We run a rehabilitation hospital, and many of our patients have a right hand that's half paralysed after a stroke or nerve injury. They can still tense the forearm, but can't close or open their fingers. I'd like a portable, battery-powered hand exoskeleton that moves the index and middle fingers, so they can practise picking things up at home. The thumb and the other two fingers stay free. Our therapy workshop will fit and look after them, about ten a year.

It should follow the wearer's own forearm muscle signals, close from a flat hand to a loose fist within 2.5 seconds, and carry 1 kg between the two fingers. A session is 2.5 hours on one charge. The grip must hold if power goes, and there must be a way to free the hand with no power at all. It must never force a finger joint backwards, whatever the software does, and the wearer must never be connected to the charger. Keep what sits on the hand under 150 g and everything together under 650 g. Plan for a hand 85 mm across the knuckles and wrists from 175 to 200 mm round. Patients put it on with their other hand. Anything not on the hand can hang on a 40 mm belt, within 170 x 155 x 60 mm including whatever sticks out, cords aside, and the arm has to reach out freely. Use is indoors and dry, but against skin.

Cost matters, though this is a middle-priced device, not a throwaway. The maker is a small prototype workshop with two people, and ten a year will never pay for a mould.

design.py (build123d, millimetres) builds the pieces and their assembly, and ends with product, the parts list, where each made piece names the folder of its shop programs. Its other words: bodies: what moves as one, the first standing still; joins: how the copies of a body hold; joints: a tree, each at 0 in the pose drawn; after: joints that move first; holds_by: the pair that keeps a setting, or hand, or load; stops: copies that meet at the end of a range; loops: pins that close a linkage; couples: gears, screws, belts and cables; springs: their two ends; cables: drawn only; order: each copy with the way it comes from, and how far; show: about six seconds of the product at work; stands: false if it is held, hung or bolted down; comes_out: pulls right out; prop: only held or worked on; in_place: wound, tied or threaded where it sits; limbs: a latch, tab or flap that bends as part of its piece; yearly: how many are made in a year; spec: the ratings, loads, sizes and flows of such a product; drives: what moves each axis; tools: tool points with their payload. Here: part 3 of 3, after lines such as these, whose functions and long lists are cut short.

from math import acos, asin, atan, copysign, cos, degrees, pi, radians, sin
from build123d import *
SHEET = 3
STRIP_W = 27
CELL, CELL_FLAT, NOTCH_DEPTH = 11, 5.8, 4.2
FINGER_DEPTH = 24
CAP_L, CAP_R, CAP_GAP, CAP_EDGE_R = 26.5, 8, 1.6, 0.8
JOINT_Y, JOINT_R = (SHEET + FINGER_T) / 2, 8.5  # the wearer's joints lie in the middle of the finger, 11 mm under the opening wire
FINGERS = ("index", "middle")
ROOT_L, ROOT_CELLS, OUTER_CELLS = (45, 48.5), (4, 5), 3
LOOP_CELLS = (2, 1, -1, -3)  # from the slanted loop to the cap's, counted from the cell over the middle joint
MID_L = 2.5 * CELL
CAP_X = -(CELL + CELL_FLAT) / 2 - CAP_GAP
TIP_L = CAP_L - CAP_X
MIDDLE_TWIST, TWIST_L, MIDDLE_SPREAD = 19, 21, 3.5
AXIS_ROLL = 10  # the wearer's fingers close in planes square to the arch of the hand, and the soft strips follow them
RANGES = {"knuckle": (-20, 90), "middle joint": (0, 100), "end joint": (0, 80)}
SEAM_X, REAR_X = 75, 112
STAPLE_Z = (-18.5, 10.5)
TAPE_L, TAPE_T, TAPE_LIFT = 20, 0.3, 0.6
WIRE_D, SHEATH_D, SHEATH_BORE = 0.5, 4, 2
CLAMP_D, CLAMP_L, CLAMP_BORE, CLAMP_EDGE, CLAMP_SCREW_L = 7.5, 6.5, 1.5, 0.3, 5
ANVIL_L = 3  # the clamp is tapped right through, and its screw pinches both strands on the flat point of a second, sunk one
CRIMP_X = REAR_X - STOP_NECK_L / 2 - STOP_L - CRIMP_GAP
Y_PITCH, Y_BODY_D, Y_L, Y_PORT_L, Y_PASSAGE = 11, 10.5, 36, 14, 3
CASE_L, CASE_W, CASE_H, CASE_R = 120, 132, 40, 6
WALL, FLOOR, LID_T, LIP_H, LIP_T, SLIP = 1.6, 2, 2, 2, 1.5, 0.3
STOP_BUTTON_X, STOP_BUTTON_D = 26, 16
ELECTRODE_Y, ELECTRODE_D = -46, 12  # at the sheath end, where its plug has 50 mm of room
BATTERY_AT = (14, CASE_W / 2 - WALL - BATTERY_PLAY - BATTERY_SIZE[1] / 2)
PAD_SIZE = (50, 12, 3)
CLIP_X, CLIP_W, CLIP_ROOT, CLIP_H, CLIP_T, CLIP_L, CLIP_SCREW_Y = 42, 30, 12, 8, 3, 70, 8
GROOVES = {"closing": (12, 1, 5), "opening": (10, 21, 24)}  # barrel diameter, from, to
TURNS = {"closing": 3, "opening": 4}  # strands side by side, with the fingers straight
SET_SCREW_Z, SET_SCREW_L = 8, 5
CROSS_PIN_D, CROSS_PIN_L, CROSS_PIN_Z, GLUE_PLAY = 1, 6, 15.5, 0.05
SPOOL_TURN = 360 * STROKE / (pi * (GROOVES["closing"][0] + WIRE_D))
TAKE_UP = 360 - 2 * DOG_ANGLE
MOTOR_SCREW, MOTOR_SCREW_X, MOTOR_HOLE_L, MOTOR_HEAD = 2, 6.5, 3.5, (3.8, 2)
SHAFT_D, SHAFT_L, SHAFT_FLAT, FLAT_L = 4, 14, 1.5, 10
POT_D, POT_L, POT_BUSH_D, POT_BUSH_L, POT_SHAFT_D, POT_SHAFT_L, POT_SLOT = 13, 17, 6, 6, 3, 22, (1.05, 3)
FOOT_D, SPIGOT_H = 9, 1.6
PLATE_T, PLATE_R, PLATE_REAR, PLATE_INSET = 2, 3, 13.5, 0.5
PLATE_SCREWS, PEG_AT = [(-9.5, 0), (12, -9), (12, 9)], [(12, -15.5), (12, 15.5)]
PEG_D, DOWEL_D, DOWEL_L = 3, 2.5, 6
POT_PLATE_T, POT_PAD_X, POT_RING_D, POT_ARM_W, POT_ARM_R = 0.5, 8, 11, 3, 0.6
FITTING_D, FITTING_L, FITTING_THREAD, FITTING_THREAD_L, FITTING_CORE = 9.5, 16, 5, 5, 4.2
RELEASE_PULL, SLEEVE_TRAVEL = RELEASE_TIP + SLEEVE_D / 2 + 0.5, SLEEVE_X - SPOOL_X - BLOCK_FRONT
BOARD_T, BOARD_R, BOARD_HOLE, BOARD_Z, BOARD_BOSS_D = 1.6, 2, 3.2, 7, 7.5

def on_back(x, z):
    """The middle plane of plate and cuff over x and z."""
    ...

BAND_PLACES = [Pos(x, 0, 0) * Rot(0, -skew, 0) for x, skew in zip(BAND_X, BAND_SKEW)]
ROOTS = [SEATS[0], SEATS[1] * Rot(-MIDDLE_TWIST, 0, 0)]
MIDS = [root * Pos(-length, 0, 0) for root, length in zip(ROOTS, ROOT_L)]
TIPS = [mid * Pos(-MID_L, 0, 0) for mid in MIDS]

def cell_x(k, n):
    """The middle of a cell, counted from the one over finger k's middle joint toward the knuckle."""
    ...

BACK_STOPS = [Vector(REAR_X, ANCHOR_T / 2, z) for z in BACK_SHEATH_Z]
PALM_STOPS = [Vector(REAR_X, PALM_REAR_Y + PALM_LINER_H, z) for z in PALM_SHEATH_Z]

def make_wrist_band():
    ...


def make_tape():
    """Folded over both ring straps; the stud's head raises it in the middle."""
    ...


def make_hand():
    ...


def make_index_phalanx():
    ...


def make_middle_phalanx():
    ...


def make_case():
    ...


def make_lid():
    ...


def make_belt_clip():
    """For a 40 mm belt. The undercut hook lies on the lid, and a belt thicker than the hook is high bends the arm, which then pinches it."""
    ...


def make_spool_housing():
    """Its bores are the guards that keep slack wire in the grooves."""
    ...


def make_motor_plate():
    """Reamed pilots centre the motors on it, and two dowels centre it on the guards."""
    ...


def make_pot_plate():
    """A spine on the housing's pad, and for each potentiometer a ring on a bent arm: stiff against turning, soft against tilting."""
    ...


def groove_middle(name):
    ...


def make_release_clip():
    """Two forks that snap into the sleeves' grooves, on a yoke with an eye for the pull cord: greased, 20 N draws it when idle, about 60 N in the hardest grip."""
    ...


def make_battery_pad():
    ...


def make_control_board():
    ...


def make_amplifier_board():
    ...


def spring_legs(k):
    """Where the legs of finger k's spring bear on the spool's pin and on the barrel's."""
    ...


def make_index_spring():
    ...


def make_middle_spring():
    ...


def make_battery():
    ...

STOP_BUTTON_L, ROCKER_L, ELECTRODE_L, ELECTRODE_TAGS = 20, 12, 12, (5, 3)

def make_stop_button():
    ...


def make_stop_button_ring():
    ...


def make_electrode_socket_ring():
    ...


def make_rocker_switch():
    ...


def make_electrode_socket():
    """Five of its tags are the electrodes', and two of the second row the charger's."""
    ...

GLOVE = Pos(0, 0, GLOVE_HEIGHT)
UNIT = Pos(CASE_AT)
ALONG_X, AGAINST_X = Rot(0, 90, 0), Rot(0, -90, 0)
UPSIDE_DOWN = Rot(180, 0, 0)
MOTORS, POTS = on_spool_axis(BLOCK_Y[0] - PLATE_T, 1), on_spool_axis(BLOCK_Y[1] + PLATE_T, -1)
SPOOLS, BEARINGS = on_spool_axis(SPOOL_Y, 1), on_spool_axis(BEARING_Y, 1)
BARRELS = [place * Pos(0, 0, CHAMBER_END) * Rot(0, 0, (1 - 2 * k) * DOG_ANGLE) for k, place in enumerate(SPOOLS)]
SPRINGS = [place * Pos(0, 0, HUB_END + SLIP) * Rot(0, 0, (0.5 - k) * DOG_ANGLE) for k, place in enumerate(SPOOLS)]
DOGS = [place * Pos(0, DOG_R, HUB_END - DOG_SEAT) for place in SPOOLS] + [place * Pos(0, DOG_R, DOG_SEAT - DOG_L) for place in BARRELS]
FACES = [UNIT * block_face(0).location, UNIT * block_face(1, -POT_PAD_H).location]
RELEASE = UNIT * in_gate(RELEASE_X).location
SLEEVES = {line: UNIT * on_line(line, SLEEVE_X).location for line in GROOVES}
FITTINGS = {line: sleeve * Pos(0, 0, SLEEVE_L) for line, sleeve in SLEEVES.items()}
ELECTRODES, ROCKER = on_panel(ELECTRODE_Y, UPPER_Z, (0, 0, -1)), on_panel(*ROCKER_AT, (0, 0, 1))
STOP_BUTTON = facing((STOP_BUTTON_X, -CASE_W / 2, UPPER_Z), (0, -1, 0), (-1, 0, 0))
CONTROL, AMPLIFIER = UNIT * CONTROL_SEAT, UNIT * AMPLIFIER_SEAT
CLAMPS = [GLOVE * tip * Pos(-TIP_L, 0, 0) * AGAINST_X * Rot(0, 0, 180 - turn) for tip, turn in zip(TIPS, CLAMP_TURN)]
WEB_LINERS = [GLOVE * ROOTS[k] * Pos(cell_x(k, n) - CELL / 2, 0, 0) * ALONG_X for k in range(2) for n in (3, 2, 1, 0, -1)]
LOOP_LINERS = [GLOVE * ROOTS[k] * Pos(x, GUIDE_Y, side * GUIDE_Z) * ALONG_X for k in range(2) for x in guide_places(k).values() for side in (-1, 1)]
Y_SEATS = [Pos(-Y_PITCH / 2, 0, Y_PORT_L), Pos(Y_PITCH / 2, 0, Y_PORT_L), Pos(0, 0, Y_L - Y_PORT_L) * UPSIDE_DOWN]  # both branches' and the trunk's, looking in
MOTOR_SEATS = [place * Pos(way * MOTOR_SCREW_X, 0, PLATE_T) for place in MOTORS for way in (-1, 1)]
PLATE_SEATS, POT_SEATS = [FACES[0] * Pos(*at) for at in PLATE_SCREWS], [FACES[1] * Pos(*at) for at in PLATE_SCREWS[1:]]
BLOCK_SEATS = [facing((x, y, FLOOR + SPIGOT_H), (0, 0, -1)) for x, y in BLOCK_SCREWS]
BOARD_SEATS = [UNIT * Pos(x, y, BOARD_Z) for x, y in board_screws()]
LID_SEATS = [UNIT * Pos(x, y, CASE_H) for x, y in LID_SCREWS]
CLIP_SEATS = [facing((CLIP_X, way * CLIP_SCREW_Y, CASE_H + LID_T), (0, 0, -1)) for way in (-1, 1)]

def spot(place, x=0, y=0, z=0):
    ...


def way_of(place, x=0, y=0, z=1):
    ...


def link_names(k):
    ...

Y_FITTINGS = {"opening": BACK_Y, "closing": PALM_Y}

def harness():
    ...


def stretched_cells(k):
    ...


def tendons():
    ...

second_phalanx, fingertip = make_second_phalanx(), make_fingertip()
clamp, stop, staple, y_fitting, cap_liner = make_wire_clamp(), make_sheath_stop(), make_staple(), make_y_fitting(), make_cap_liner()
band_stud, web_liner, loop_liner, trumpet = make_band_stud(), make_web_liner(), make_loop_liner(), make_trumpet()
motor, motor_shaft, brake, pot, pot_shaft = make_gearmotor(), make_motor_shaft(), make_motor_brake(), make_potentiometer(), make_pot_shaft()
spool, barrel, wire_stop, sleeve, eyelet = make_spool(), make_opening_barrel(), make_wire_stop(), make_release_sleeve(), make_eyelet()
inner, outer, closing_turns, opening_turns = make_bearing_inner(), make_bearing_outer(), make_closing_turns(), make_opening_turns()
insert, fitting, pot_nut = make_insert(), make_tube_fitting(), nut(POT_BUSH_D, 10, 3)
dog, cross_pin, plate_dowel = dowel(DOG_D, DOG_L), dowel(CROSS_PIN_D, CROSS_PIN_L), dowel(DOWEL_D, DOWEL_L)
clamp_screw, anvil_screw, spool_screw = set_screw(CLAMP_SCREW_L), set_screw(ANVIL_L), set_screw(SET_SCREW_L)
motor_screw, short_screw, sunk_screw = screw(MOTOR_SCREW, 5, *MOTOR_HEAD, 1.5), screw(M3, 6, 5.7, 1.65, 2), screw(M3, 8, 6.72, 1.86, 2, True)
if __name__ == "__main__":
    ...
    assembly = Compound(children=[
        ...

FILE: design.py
        GLOVE * BAND_PLACES[1] * make_wrist_band(),  # Wrist band-1
        GLOVE * on_back(0, 0).offset(SHEET / 2 + TAPE_LIFT).location * make_tape(),  # Tape-1
        *[GLOVE * on_back(SEAM_X, z).location * staple for z in STAPLE_Z],  # Staple
        *[GLOVE * place * Pos(-TIP_L, 0, 0) * ALONG_X * cap_liner for place in TIPS],  # Cap liner
        *[place * web_liner for place in WEB_LINERS],  # Web liner
        *[place * loop_liner for place in LOOP_LINERS],  # Loop liner
        *[place * clamp for place in CLAMPS],  # Wire clamp
        *[place * Pos(WIRE_D / 2 + CLAMP_SCREW_L, 0, CLAMP_L / 2) * ALONG_X * clamp_screw for place in CLAMPS],  # Clamp screw
        *[place * Pos(-WIRE_D / 2 - ANVIL_L, 0, CLAMP_L / 2) * AGAINST_X * anvil_screw for place in CLAMPS],  # Anvil screw
        *[GLOVE * Pos(point) * ALONG_X * stop for point in BACK_STOPS + PALM_STOPS],  # Sheath stop
        *[place * y_fitting for place in Y_FITTINGS.values()],  # Y fitting
        *[place * seat * trumpet for place in Y_FITTINGS.values() for seat in Y_SEATS],  # Trumpet
        *[GLOVE * Pos(CRIMP_X, point.Y, point.Z) * AGAINST_X * wire_stop for point in BACK_STOPS],  # Wire stop
        GLOVE * make_hand(),  # Hand-1
        GLOVE * ROOTS[0] * make_index_phalanx(),  # Index phalanx-1
        GLOVE * ROOTS[1] * make_middle_phalanx(),  # Middle phalanx-1
        *[GLOVE * place * second_phalanx for place in MIDS],  # Second phalanx
        *[GLOVE * place * fingertip for place in TIPS],  # Fingertip
        UNIT * make_case(),  # Case-1
        UNIT * Pos(0, 0, CASE_H) * make_lid(),  # Lid-1
        UNIT * Pos(CLIP_X, 0, CASE_H + LID_T) * make_belt_clip(),  # Belt clip-1
        UNIT * make_spool_housing(),  # Spool housing-1
        FACES[0] * make_motor_plate(),  # Motor plate-1
        FACES[1] * make_pot_plate(),  # Pot plate-1
        *[place * motor for place in MOTORS],  # Gearmotor
        *[place * motor_shaft for place in MOTORS],  # Motor shaft
        *[place * brake for place in MOTORS],  # Motor brake
        *[place * motor_screw for place in MOTOR_SEATS],  # Motor screw
        *[FACES[0] * Pos(*at, PLATE_T - DOWEL_L) * plate_dowel for at in PEG_AT],  # Plate dowel
        *[place * spool for place in SPOOLS],  # Spool
        *[place * Pos(SHAFT_FLAT + SET_SCREW_L, 0, SET_SCREW_Z) * ALONG_X * spool_screw for place in SPOOLS],  # Spool screw
        *[place * Pos(-CROSS_PIN_L / 2, 0, CROSS_PIN_Z) * ALONG_X * cross_pin for place in SPOOLS],  # Cross pin
        *[place * barrel for place in BARRELS],  # Opening barrel
        *[place * dog for place in DOGS],  # Dog pin
        SPRINGS[0] * make_index_spring(),  # Index spring-1
        SPRINGS[1] * make_middle_spring(),  # Middle spring-1
        *[place * Pos(0, 0, groove_middle("closing") - TURNS["closing"] * WIRE_D / 2) * closing_turns for place in SPOOLS],  # Closing turns
        *[place * Pos(0, 0, groove_middle("opening") - TURNS["opening"] * WIRE_D / 2) * opening_turns for place in SPOOLS],  # Opening turns
        *[place * inner for place in BEARINGS],  # Bearing inner
        *[place * outer for place in BEARINGS],  # Bearing outer
        *[place * pot for place in POTS],  # Potentiometer
        *[place * pot_shaft for place in POTS],  # Pot shaft
        *[place * Pos(0, 0, POT_PLATE_T) * pot_nut for place in POTS],  # Pot nut
        *[place * sleeve for place in SLEEVES.values()],  # Release sleeve
        RELEASE * make_release_clip(),  # Release clip-1
        *[place * eyelet for place in SLEEVES.values()],  # Eyelet
        *[place * fitting for place in FITTINGS.values()],  # Tube fitting
        CONTROL * make_control_board(),  # Control board-1
        AMPLIFIER * make_amplifier_board(),  # Amplifier board-1
        UNIT * Pos(*BATTERY_AT, FLOOR) * make_battery(),  # Battery-1
        UNIT * Pos(*BATTERY_AT, CASE_H - PAD_SIZE[2]) * make_battery_pad(),  # Battery pad-1
        STOP_BUTTON * make_stop_button(),  # Stop button-1
        STOP_BUTTON * Pos(0, 0, -WALL) * UPSIDE_DOWN * make_stop_button_ring(),  # Stop button ring-1
        ROCKER * make_rocker_switch(),  # Main switch-1
        ELECTRODES * make_electrode_socket(),  # Electrode socket-1
        ELECTRODES * Pos(0, 0, -WALL) * UPSIDE_DOWN * make_electrode_socket_ring(),  # Electrode socket ring-1
        *[place * insert for place in PLATE_SEATS + POT_SEATS + BLOCK_SEATS + BOARD_SEATS + LID_SEATS + CLIP_SEATS],  # Insert
        *[place * Pos(0, 0, PLATE_T) * short_screw for place in PLATE_SEATS],  # Plate screw
        *[place * Pos(0, 0, POT_PLATE_T) * short_screw for place in POT_SEATS],  # Plate screw
        *[place * Pos(0, 0, BOARD_T) * short_screw for place in BOARD_SEATS],  # Board screw
        *[place * Pos(0, 0, LID_T) * short_screw for place in LID_SEATS + CLIP_SEATS],  # Lid screw
        *[place * Pos(0, 0, FLOOR + SPIGOT_H - 0.09) * sunk_screw for place in BLOCK_SEATS],  # Sunk screw
    ])


# ================================================================ The product
def copies(name, *numbers):
    return [f"{name}-{n}" for n in numbers]


def pair(name, k):
    return copies(name, 2 * k + 1, 2 * k + 2)


def loop_liners(k, *loops):
    """Those in finger k's slanted loop (0) and third loop (1)."""
    return [copy for loop in loops for copy in pair("Loop liner", 2 * k + loop)]


def web_liners(k, *webs):
    """Those between finger k's slots, which are counted from the knuckle."""
    return copies("Web liner", *[5 * k + web + 1 for web in webs])


def made(name, material, finish, **words):
    return {name: {"folder": name.lower().replace(" ", "_"), "material": material, "finish": finish, **words}}


def bought(names, what, material, finish, grams, **words):
    """One bought unit; grams has a figure for each of its parts."""
    return {name: {"bought": what, "material": material, "finish": finish, "grams": g, **words} for name, g in zip(names, grams)}


def thread(male, d, pitch, start, end):
    return {"male": male, "d": d, "pitch": pitch, "from": start, "to": end}


def put(names, way, travel):
    return {"put": names, "from": list(way), "travel": travel}


def finger_axis(k):
    return way_of(Rot(-AXIS_ROLL, 0, 0) * Rot(0, k * MIDDLE_SPREAD, 0), 0, 0, -1)


def finger_joints(k):
    """The wearer's three joints, which are the glove's."""
    # The strip lies 11 mm over them: that is the opening wire's arm, and the cells stretch by 23 mm at a pinch (14 N) and 52 mm at a fist (31 N), while the cap stays on the fingertip.
    links = link_names(k)
    return [{"name": f"{FINGERS[k]} {name}", "type": "hinge", "on": on, "moves": link, "at": spot(GLOVE * place[k], y=JOINT_Y), "axis": finger_axis(k), "range": limits, "flexes": STRIPS[k]}
            for (name, limits), on, link, place in zip(RANGES.items(), ["frame", *links], links, (ROOTS, MIDS, TIPS))]


def limb_names(k):
    return f"{FINGERS[k]} strip root", f"{FINGERS[k]} cap"


def strip_limbs(k):
    """The strip's middle lies on the second phalanx; its root and its cap bend away from that with the finger."""
    root, cap = limb_names(k)
    spans = [(root, -ROOT_L[k], CELL, MIDS, -1, "middle joint", web_liners(k, 0, 1, 2) + loop_liners(k, 0)),
             (cap, -ROOT_L[k] - MID_L - TIP_L - CELL, -ROOT_L[k] - MID_L, TIPS, 1, "end joint", [f"Cap liner-{k + 1}"])]
    return [{"name": name, "of": STRIPS[k], "box": [[front, -STRIP_W, -STRIP_W], [rear, STRIP_W, STRIP_W]], "at": spot(GLOVE * place[k], y=JOINT_Y), "axis": way * finger_axis(k),
             "range": RANGES[joint], "with": liners} for name, front, rear, place, way, joint, liners in spans]


def strip_seats(k):
    """The first phalanx lies in its loops, and the fingertip in the cap, as a pin in a bore; so the strip bends with the finger."""
    seats = zip(limb_names(k), link_names(k)[::2], (ROOTS[k], TIPS[k]), (cell_x(k, LOOP_CELLS[1]), CAP_X - CAP_L / 2))
    return [{"between": [limb, link], "at": spot(GLOVE * place, x, JOINT_Y), "axis": way_of(place, 1, 0, 0)} for limb, link, place, x in seats]


def finger_couples(k):
    travels = {"spool": SPOOL_TURN, **{joint: RANGES[joint][1] for joint in ("middle joint", "end joint")}}
    return [{"follows": f"{FINGERS[k]} {name}", "drive": f"{FINGERS[k]} knuckle", "ratio": round(travel / FULL_GRIP, 3), "cable": True} for name, travel in travels.items()]


def spool_joints(k):
    """The spool makes 1.8 of its potentiometer's ten turns. The opening wire holds the barrel against the spool's pin, until it slackens and the spring winds it in."""
    spool, barrel, axis = f"{FINGERS[k]} spool", f"{FINGERS[k]} barrel", [0, 2 * k - 1, 0]
    return [{"name": spool, "type": "hinge", "on": "frame", "moves": spool, "at": spot(SPOOLS[k]), "axis": axis},
            {"name": f"{FINGERS[k]} take-up", "type": "hinge", "on": spool, "moves": barrel, "at": spot(BARRELS[k]), "axis": axis, "range": [-round(TAKE_UP), 0], "holds_by": "load"}]


def finger_steps(k):
    """The strip takes its liners through its open rear end, the foremost first, and is then fused on."""
    ahead = way_of(ROOTS[k], -1, 0, 0)
    return [{"group": f"strip {k + 1}", "steps": [{"put": [STRIPS[k]]}, *[put([liner], -ahead, 75) for liner in web_liners(k, 4, 3, 2, 1, 0)],
                                                  put(loop_liners(k, 1), -ahead, 70), put(loop_liners(k, 0), -ahead, 35), put([f"Cap liner-{k + 1}"], ahead, 40)]},
            put([f"@strip {k + 1}"], ahead, 20)]

def spool_steps(k):
    """On its motor's shaft; the barrel winds up the spring before it is pushed home."""
    n = k + 1
    return [{"group": f"spool {n}", "steps": [{"put": [f"Spool-{n}"]}, put([f"Dog pin-{n}"], Y, 25), put([f"Cross pin-{n}"], -X, 10)]},
            put([f"@spool {n}"], Y, 15), put([f"Spool screw-{n}"], -X, 12), put([f"{FINGERS[k].title()} spring-1"], Y, 20),
            {"group": f"barrel {n}", "steps": [{"put": [f"Opening barrel-{n}"]}, put([f"Dog pin-{n + 2}"], -Y, 8)]}, put([f"@barrel {n}"], Y, 20)]


CREAM, SKIN, GREY = "#e6e0b4 plastic", "#b9856a rubber", "#4a4d52 plastic"
X, Y, Z = Vector(1, 0, 0), Vector(0, 1, 0), Vector(0, 0, 1)
STRIPS = ["Index strip-1", "Middle strip-1"]
HAND = ["Hand-1", "Index phalanx-1", "Middle phalanx-1", *copies("Second phalanx", 1, 2), *copies("Fingertip", 1, 2)]
FULL_GRIP, SHOWN_GRIP = RANGES["knuckle"][1], 40
WIRE_RATING = 100
GEARMOTOR = "planetary gear motor 16 mm, 7.2 V, 231:1, 60 rpm, with a power-off brake of 4 mN m and 0.7 W, gearhead for 0.9 N m, shaft in two ball bearings for 80 N radial"
POT = "ten-turn potentiometer 10 k, 13 mm, slotted shaft"

product = {
    "name": "Portable two-finger hand exoskeleton",
    "yearly": 10,
    "pieces": {
        **{k: v for name in ("Back plate", "Cuff", "Palm piece", "Index strip", "Middle strip") for k, v in made(name, "TPU 85A", CREAM).items()},
        **{k: v for name in ("Near ring strap", "Far ring strap", "Hand band", "Wrist band") for k, v in made(name, "rubber", CREAM).items()},
        **made("Wire clamp", "stainless steel 303", "stainless steel"), **made("Band stud", "stainless steel 303", "stainless steel"),
        **made("Sheath stop", "brass C360", "nickel"), **made("Trumpet", "phosphor bronze", "bronze"), **made("Knuckle stud", "aluminium 6061-T6", "aluminium"),
        **made("Case", "PETG", GREY), **made("Lid", "PETG", GREY), **made("Belt clip", "PETG", GREY),
        **made("Spool housing", "PA12", "white plastic"),
        **made("Motor plate", "aluminium 5052-H32", "aluminium"), **made("Pot plate", "stainless spring steel 301", "stainless steel"),
        **{k: v for name in ("Spool", "Opening barrel", "Release sleeve") for k, v in made(name, "aluminium 6061-T6", "aluminium").items()},
        **made("Release clip", "acetal (POM)", "red plastic"),
        **made("Battery pad", "foam", "black rubber"),
        **made("Control board", "FR4", "green plastic"), **made("Amplifier board", "FR4", "green plastic"),
        **bought(["Tape"], "white cloth adhesive tape, 20 mm", "fabric", "white plastic", [0.1]),
        **bought(["Staple"], "staple 26/6", "steel", "#5a4630 paint", [0.04], flexible=True),
        **bought(["Cap liner"], "PTFE tube 1.6 x 0.8, 35 long", "PTFE", "white plastic", [0.1], flexible=True),
        **bought(["Web liner"], "PTFE tube 1.6 x 0.8, 7 long", "PTFE", "white plastic", [0.02], flexible=True),
        **bought(["Loop liner"], "PTFE tube 2 x 1, 4.2 long", "PTFE", "white plastic", [0.02], flexible=True),
        **bought(["Y fitting"], "push-in Y fitting for 4 mm tube", "PBT", "black plastic", [5]),
        **{name: {"bought": "right hand with jointed index and middle finger, standing for the wearer", "material": "silicone", "finish": SKIN, "prop": True}
           for name in ("Hand", "Index phalanx", "Middle phalanx", "Second phalanx", "Fingertip")},
        **bought(["Gearmotor"], GEARMOTOR, "steel", "steel", [58], threads=[thread(False, MOTOR_SCREW, 0.4, [x, 0, 0], [x, 0, -MOTOR_HOLE_L]) for x in (-MOTOR_SCREW_X, MOTOR_SCREW_X)]),
        **bought(["Motor shaft", "Motor brake"], GEARMOTOR, "steel", "steel", [2.5, 5]),
        **bought(["Potentiometer"], POT, "PBT", "#2050a0 plastic", [8], threads=[thread(True, POT_BUSH_D, 0.75, [0, 0, 0], [0, 0, POT_BUSH_L])]),
        **bought(["Pot shaft"], POT, "stainless steel", "steel", [1.5]),
        **bought(["Bearing inner", "Bearing outer"], "ball bearing MR106ZZ, 6 x 10 x 3", "bearing steel", "steel", [0.3, 0.4]),
        **{k: v for finger, hand in zip(FINGERS, ("left", "right")) for k, v in bought(
            [f"{finger.title()} spring"], f"torsion spring, wire 0.4, 10 coils, 10 outside, {hand}-hand", "stainless spring steel 301", "stainless steel", [0.3], flexible=True).items()},
        **bought(["Dog pin"], "hardened dowel pin ISO 8734, 2 x 8", "bearing steel", "steel", [0.2]),
        **bought(["Wire stop"], "crimp sleeve for wire rope 0.5 mm, 1.5 x 4", "stainless steel", "stainless steel", [0.05]),
        **bought(["Eyelet"], "polished ceramic wire eyelet 1.6 x 5 x 4", "ceramic", "white plastic", [0.25]),
        **bought(["Closing turns"], "stainless wire rope 0.5 mm, wound on the closing groove", "stainless steel", "stainless steel", [0.2], flexible=True),
        **bought(["Opening turns"], "stainless wire rope 0.5 mm, wound on the opening groove", "stainless steel", "stainless steel", [0.1], flexible=True),
        **bought(["Tube fitting"], "push-in fitting M5 for 4 mm tube", "brass", "nickel", [4], threads=[thread(True, FITTING_THREAD, 0.8, [0, 0, 0], [0, 0, -FITTING_THREAD_L])]),
        **bought(["Battery"], "lithium-polymer battery 7.4 V 1700 mAh with protection, balancer and thermistor", "PVC", "#2a62b8 plastic", [88]),
        **bought(["Stop button"], "latching stop button 16 mm, normally closed, 30 V 5 A", "PA6", "red plastic", [14], threads=[thread(True, STOP_BUTTON_D, 1, [0, 0, 0], [0, 0, -STOP_BUTTON_L])]),
        **bought(["Stop button ring"], "knurled fixing ring M16 x 1", "PA6", "black plastic", [1], threads=[thread(False, STOP_BUTTON_D, 1, [0, 0, 0], [0, 0, 4])]),
        **bought(["Main switch"], "changeover rocker switch 30 V 6 A, run or charge", "PA6", "black plastic", [4]),
        **bought(["Electrode socket"], "eight-pole keyed panel socket M12, for the electrode lead or the 8.4 V charger", "zinc", "nickel", [7], threads=[thread(True, ELECTRODE_D, 1, [0, 0, 0], [0, 0, -ELECTRODE_L])]),
        **bought(["Electrode socket ring"], "knurled fixing ring M12 x 1", "PA6", "black plastic", [0.7], threads=[thread(False, ELECTRODE_D, 1, [0, 0, 0], [0, 0, 4])]),
        # The spools' set screws, the anvil screws, the motor screws and the potentiometers' nuts go in with threadlocker
        "Pot nut": {"bought": "ISO4035 M6x0.75"}, "Spool screw": {"bought": "ISO4026 M3x5"}, "Clamp screw": {"bought": "ISO4026 M3x5", "finish": "blackened steel"},
        "Anvil screw": {"bought": "ISO4026 M3x3"}, "Motor screw": {"bought": "ISO4762 M2x5"}, "Plate screw": {"bought": "ISO7380 M3x6"}, "Board screw": {"bought": "ISO7380 M3x6"},
        "Lid screw": {"bought": "ISO7380 M3x6"}, "Sunk screw": {"bought": "ISO10642 M3x8"},
        "Insert": {"bought": "INSERT M3x4"}, "Plate dowel": {"bought": "ISO2338 2.5x6"}, "Cross pin": {"bought": "ISO2338 1x6"},
    },
    "bodies": {
        "frame": [], "release clip": ["Release clip-1"],
        **{f"{line} sleeve": [f"{part}-{n}" for part in ("Release sleeve", "Eyelet", "Tube fitting")] for n, line in enumerate(GROOVES, 1)},
        **{name: parts for k, finger in enumerate(FINGERS) for n in [k + 1] for name, parts in (
            (f"{finger} root", [f"{finger.title()} phalanx-1"]),
            (f"{finger} mid", [STRIPS[k], f"Second phalanx-{n}", f"Cap liner-{n}", *web_liners(k, *range(5)), *loop_liners(k, 0, 1)]),
            (f"{finger} tip", [f"{part}-{n}" for part in ("Wire clamp", "Clamp screw", "Anvil screw", "Fingertip")]),
            (f"{finger} spool", [f"{part}-{n}" for part in ("Spool", "Spool screw", "Dog pin", "Cross pin", "Motor shaft", "Pot shaft", "Bearing inner", "Closing turns")] + [f"{finger.title()} spring-1"]),
            (f"{finger} barrel", [f"Opening barrel-{n}", f"Opening turns-{n}", f"Dog pin-{n + 2}"]))},
    },
    "joins": [
        ["Back plate-1", "Cuff-1", "weld"], ["Back plate-1", "Palm piece-1", "weld"], ["Cuff-1", "Palm piece-1", "weld"],
        ["Near ring strap-1", "Palm piece-1", "glue"], ["Far ring strap-1", "Palm piece-1", "glue"], ["Hand band-1", "Back plate-1", "glue"], ["Wrist band-1", "Cuff-1", "glue"],
        *[[button, "Palm piece-1", "glue"] for button in pair("Band stud", 0)], ["Knuckle stud-1", "Back plate-1", "glue"],
        ["Near ring strap-1", "Knuckle stud-1", "snap"], ["Far ring strap-1", "Knuckle stud-1", "snap"], ["Hand band-1", "Band stud-1", "snap"], ["Wrist band-1", "Band stud-2", "snap"],
        ["Tape-1", "Near ring strap-1", "glue"],
        *[[stop, sheet, "snap"] for k, sheet in enumerate(("Cuff-1", "Palm piece-1")) for stop in pair("Sheath stop", k)],
        *[join for k, strip in enumerate(STRIPS) for n in [k + 1] for join in (
            ["Back plate-1", strip, "weld"], *[[liner, strip, "snap"] for liner in (*web_liners(k, *range(5)), *loop_liners(k, 0, 1))],
            [f"Cap liner-{n}", strip, "press"],  # the wire is clamped at its end, and doesn't slide in it
            *[[f"Trumpet-{3 * k + port}", f"Y fitting-{n}", "glue"] for port in (1, 2, 3)], [f"Eyelet-{n}", f"Release sleeve-{n}", "glue"],
            [f"Bearing outer-{n}", "Spool housing-1", "press"], [f"Plate dowel-{n}", "Spool housing-1", "press"],
            [f"Dog pin-{n}", f"Spool-{n}", "press"], [f"Dog pin-{n + 2}", f"Opening barrel-{n}", "press"], [f"Cross pin-{n}", f"Spool-{n}", "glue"],
            [f"Closing turns-{n}", f"Spool-{n}", "linked"], [f"Opening turns-{n}", f"Opening barrel-{n}", "linked"])],
        *[[f"Insert-{n}", "Spool housing-1" if n < 8 else "Case-1" if n < 18 else "Belt clip-1", "press"] for n in range(1, 20)],  # all inserts are knurled and melted in
        ["Main switch-1", "Case-1", "snap"], ["Battery pad-1", "Lid-1", "glue"],
    ],
    "joints": [*finger_joints(0), *finger_joints(1), *spool_joints(0), *spool_joints(1),
               {"name": "release clip", "type": "slide", "on": "frame", "moves": "release clip", "at": spot(RELEASE), "axis": -Z, "range": [0, RELEASE_PULL], "comes_out": True,
                "holds_by": ["Release clip-1", "Release sleeve-1"]},
               *[{"name": f"{line} release", "type": "slide", "on": "frame", "moves": f"{line} sleeve", "at": spot(place), "axis": -X, "range": [0, SLEEVE_TRAVEL], "comes_out": True,
                  "after": {"release clip": RELEASE_PULL}, "holds_by": ["Release clip-1", f"Release sleeve-{n}"]} for n, (line, place) in enumerate(SLEEVES.items(), 1)]],
    "limbs": strip_limbs(0) + strip_limbs(1),
    "loops": strip_seats(0) + strip_seats(1),
    "stops": [{"joint": f"{finger} take-up", "at": at, "between": copies("Dog pin", k + 3, k + 1)} for k, finger in enumerate(FINGERS) for at in (-round(TAKE_UP), 0)]
             + [{"joint": f"{line} release", "at": SLEEVE_TRAVEL, "between": [f"Release sleeve-{n}", "Spool housing-1"]} for n, line in enumerate(SLEEVES, 1)],
    "springs": [{"copy": f"{finger.title()} spring-1", **{end: [f"{finger} {body}", spot(SPRINGS[k], *leg)] for end, body, leg in zip(("from", "to"), ("spool", "barrel"), spring_legs(k))}}
                for k, finger in enumerate(FINGERS)],
    # One closing and one opening wire move all three joints of a finger. The spool leads, and the joints share its pull
    # as the object in the hand lets them
    "couples": finger_couples(0) + finger_couples(1),
    # A gearmotor gives 0.61 N m an ampere: 0.43 N m for good and 0.61 at the 1 A limit. That is 69 and 97 N of closing wire, and 45 and 63 N after sheath and trumpets, on 17.5 mm or more at the knuckle.
    # At the outer joints the arm is 8 mm when straight and 11 to 13 from a pinch on. Less the strip's spring and the liners' friction, the weakest joint leaves 7 N at each fingertip rated, and 10 at the limit,
    # with the knuckle bent as far as 60 degrees. At the limit a free finger closes to within 2 degrees of the fist.
    # Opening is limited to 0.39 A: 29 N at the glove, 0.32 N m at a joint. The brake holds 4 mN m at the rotor, where the hardest grip puts at most 2.6.
    # Each motor turns its spool; its drive is listed at the knuckle, which the wire pulls
    "drives": [{"joint": f"{finger} knuckle", "by": [f"Gearmotor-{k + 1}", f"Motor shaft-{k + 1}"], "rated": 0.78, "peak": 1.1, "speed": 50, "brake": True} for k, finger in enumerate(FINGERS)],
    "tools": [{"on": f"Fingertip-{k + 1}", "at": spot(GLOVE * tip, CAP_X - CAP_L / 2, FINGER_DEPTH - SHEET / 2), "payload_kg": 0.5} for k, tip in enumerate(TIPS)],
    # Battery rail, 7.4 V 2.3 A peak: battery lead, 3 A fuse, main switch; its other throw is the charge rail, so nothing runs while it charges. The pack's protection board reads its thermistor.
    # Charge rail, 8.4 V 0.5 A: a plug-top CC/CV charger for two lithium cells, whose keyed M12 plug no household adapter has; two cores from the socket to a 0.75 A resettable fuse and a blocking diode.
    # Charger and electrodes share that one socket, so the electrodes are never wired to the charger. But nothing stops a wearer from keeping the glove on while the unit charges.
    # Motor rail, 7.4 V 2.2 A peak: from the battery rail through the stop button to a DRV8833 and two brake transistors; a four-core lead goes to each gearmotor and its brake.
    # Both motor plugs have one pin-out: 1 and 2 the motor, with plus on 2 to close; 3 and 4 the brake. In the other's socket a motor still closes its finger, and keeps both limits.
    # A bridge's shunt limits it to 0.39 A. Only its closing input switches in a second shunt, for 1 A, so no program can open a finger harder.
    # The controller lifts a brake (0.1 A) while its motor runs, at 7.2 V at most, and drops it at the set grip current: the grip then holds without power, also when the stop is pressed. The red cord frees both lines.
    # Logic rail, 3.3 V 0.05 A: regulator on the battery rail; controller, radio, both potentiometers (three cores each, to ADC inputs) and the amplifier board (four cores).
    # Muscle signals: five cores from the electrode socket to the amplifier board, two channels to ADC inputs. There are no fans.
    # The skin electrodes with their lead, and the charger, plug in from outside, and are left off
    "cables": tendons() + harness() + stretched_cells(0) + stretched_cells(1),
    "order": [
        {"put": ["Case-1"]},
        put(copies("Insert", *range(8, 18)), Z, 50),
        put(["Control board-1", "Amplifier board-1"], Z, 50), put(copies("Board screw", *range(1, 7)), Z, 50),
        put(["Stop button-1"], -Y, 30), put(["Stop button ring-1"], Y, 25),
        put(["Main switch-1"], X, 30), put(["Electrode socket-1"], X, 20), put(["Electrode socket ring-1"], -X, 15),
        {"group": "glove", "steps": [
            {"put": ["Back plate-1"]}, put(["Knuckle stud-1"], -on_back(0, 0).z_dir, 10), put(["Cuff-1"], X, 20), put(copies("Staple", 1, 2), Y, 10),  # driven straight, and then clinched
            *finger_steps(0), *finger_steps(1),
            {"group": "palm", "steps": [{"put": ["Palm piece-1"]}, put(copies("Band stud", 1, 2), -Y, 10)]}, put(["@palm"], Y, 20),
            put(copies("Wire stop", 1, 2), X, 12), put(copies("Sheath stop", 1, 2, 3, 4), X, 10),  # the opening wires go in with their sleeves crimped on, and the sheath stops over them
            *[{"put": [strap], "in_place": "wound"} for strap in ("Hand band-1", "Wrist band-1", "Far ring strap-1", "Near ring strap-1")],
            put(["Tape-1"], on_back(0, 0).z_dir, 10)]},
        put(["@glove"], Z, 50),
        *[step for k, y in enumerate(Y_FITTINGS.values()) for step in (
            {"group": f"Y {k + 1}", "steps": [{"put": [f"Y fitting-{k + 1}"]}, *[put([f"Trumpet-{3 * k + n}"], -way_of(y * seat), Y_PORT_L + 1) for n, seat in enumerate(Y_SEATS, 1)]]},
            put([f"@Y {k + 1}"], X, 40))],
        {"group": "drive", "steps": [
            {"put": ["Spool housing-1"]},
            put(copies("Insert", 1, 2, 3), -Y, 10), put(copies("Insert", 4, 5), Y, 10), put(copies("Insert", 6, 7), -Z, 10), put(copies("Plate dowel", 1, 2), -Y, 10),
            *[step for n in (1, 2) for step in ({"group": f"sleeve {n}", "steps": [{"put": [f"Release sleeve-{n}"]}, put([f"Eyelet-{n}"], -X, 8)]}, put([f"@sleeve {n}"], X, 20))],
            put(["Release clip-1"], -Z, 20), put(copies("Tube fitting", 1, 2), X, 12),
            *[put([f"Bearing inner-{n}", f"Bearing outer-{n}"], -Y, 35) for n in (1, 2)],
            {"group": "motors", "steps": [
                {"put": ["Motor plate-1"]},
                *[put([f"Gearmotor-{n}", f"Motor shaft-{n}", f"Motor brake-{n}"], -Y, 20) for n in (1, 2)], put(copies("Motor screw", 1, 2, 3, 4), Y, 15),
                *spool_steps(0), *spool_steps(1),
                # The wires are threaded from the glove, each closing wire round its cap and back, and out of the guards' open mouths; they are crimped and wound on here, in the open
                {"put": copies("Closing turns", 1, 2) + copies("Opening turns", 1, 2), "in_place": "wound"}]},
            put(["@motors"], -Y, 35), put(copies("Plate screw", 1, 2, 3), -Y, 75),
            {"group": "pots", "steps": [
                {"put": ["Pot plate-1"]},
                *[put([f"Potentiometer-{n}", f"Pot shaft-{n}"], Y, 26) for n in (1, 2)], put(copies("Pot nut", 1, 2), -Y, 24)]},
            put(["@pots"], Y, 26), put(copies("Plate screw", 4, 5), Y, 30)]},  # the potentiometers go in last, set to mid travel
        put(["@drive"], Z, 50), put(copies("Sunk screw", 1, 2), -Z, 12),
        put(["Battery-1"], Z, 45),
        {"group": "lid", "steps": [
            {"put": ["Belt clip-1"]}, put(copies("Insert", 18, 19), -Z, 8), put(["Lid-1"], -Z, 8), put(copies("Lid screw", 5, 6), -Z, 12), put(["Battery pad-1"], -Z, 10)]},
        put(["@lid"], Z, 20), put(copies("Lid screw", 1, 2, 3, 4), Z, 15),
        # The closing wires' length is set by winding. The opening wires' is set at the clamps, for each wearer: with the sleeve on its stop, and the finger as straight as it goes with ease
        *[step for n, place in enumerate(CLAMPS, 1) for step in (
            {"group": f"clamp {n}", "steps": [{"put": [f"Wire clamp-{n}"]}, put([f"Anvil screw-{n}"], way_of(place, -1, 0, 0), 10)]},
            put([f"@clamp {n}"], -X, 20), put([f"Clamp screw-{n}"], way_of(place, 1, 0, 0), 10))],
        # To put the glove on, the wearer unbuttons both bands at the palm, and buttons them again with the other hand
        put(HAND, X, 260),
    ],
    "show": [{"move": {"index knuckle": SHOWN_GRIP, "middle knuckle": SHOWN_GRIP}, "seconds": 1.3}, {"move": {"index knuckle": 0, "middle knuckle": 0}, "seconds": 1.2},
             {"move": {"index knuckle": SHOWN_GRIP}, "seconds": 1.1}, {"move": {"index knuckle": 0, "middle knuckle": SHOWN_GRIP}, "seconds": 1.3}, {"move": {"middle knuckle": 0}, "seconds": 1.2}],
    "stands": False,  # worn on the hand and on the belt
    "spec": {"grams": 740, "volts": 7.4, "watts": 5, "run_hours": 2.5,
             "loads": [{"on": "Spool-1", "newtons": WIRE_RATING, "way": [1, 0, 0], "at": spot(SPOOLS[0], z=groove_middle("closing"))},
                       *[{"on": fitting, "newtons": 2 * WIRE_RATING, "way": [-1, 0, 0]} for fitting in pair("Tube fitting", 0)], {"on": "Sheath stop-3", "newtons": WIRE_RATING, "way": [-1, 0, 0]},
                       {"on": "Band stud-2", "newtons": 40, "way": [0, 0, -1]}]},
}
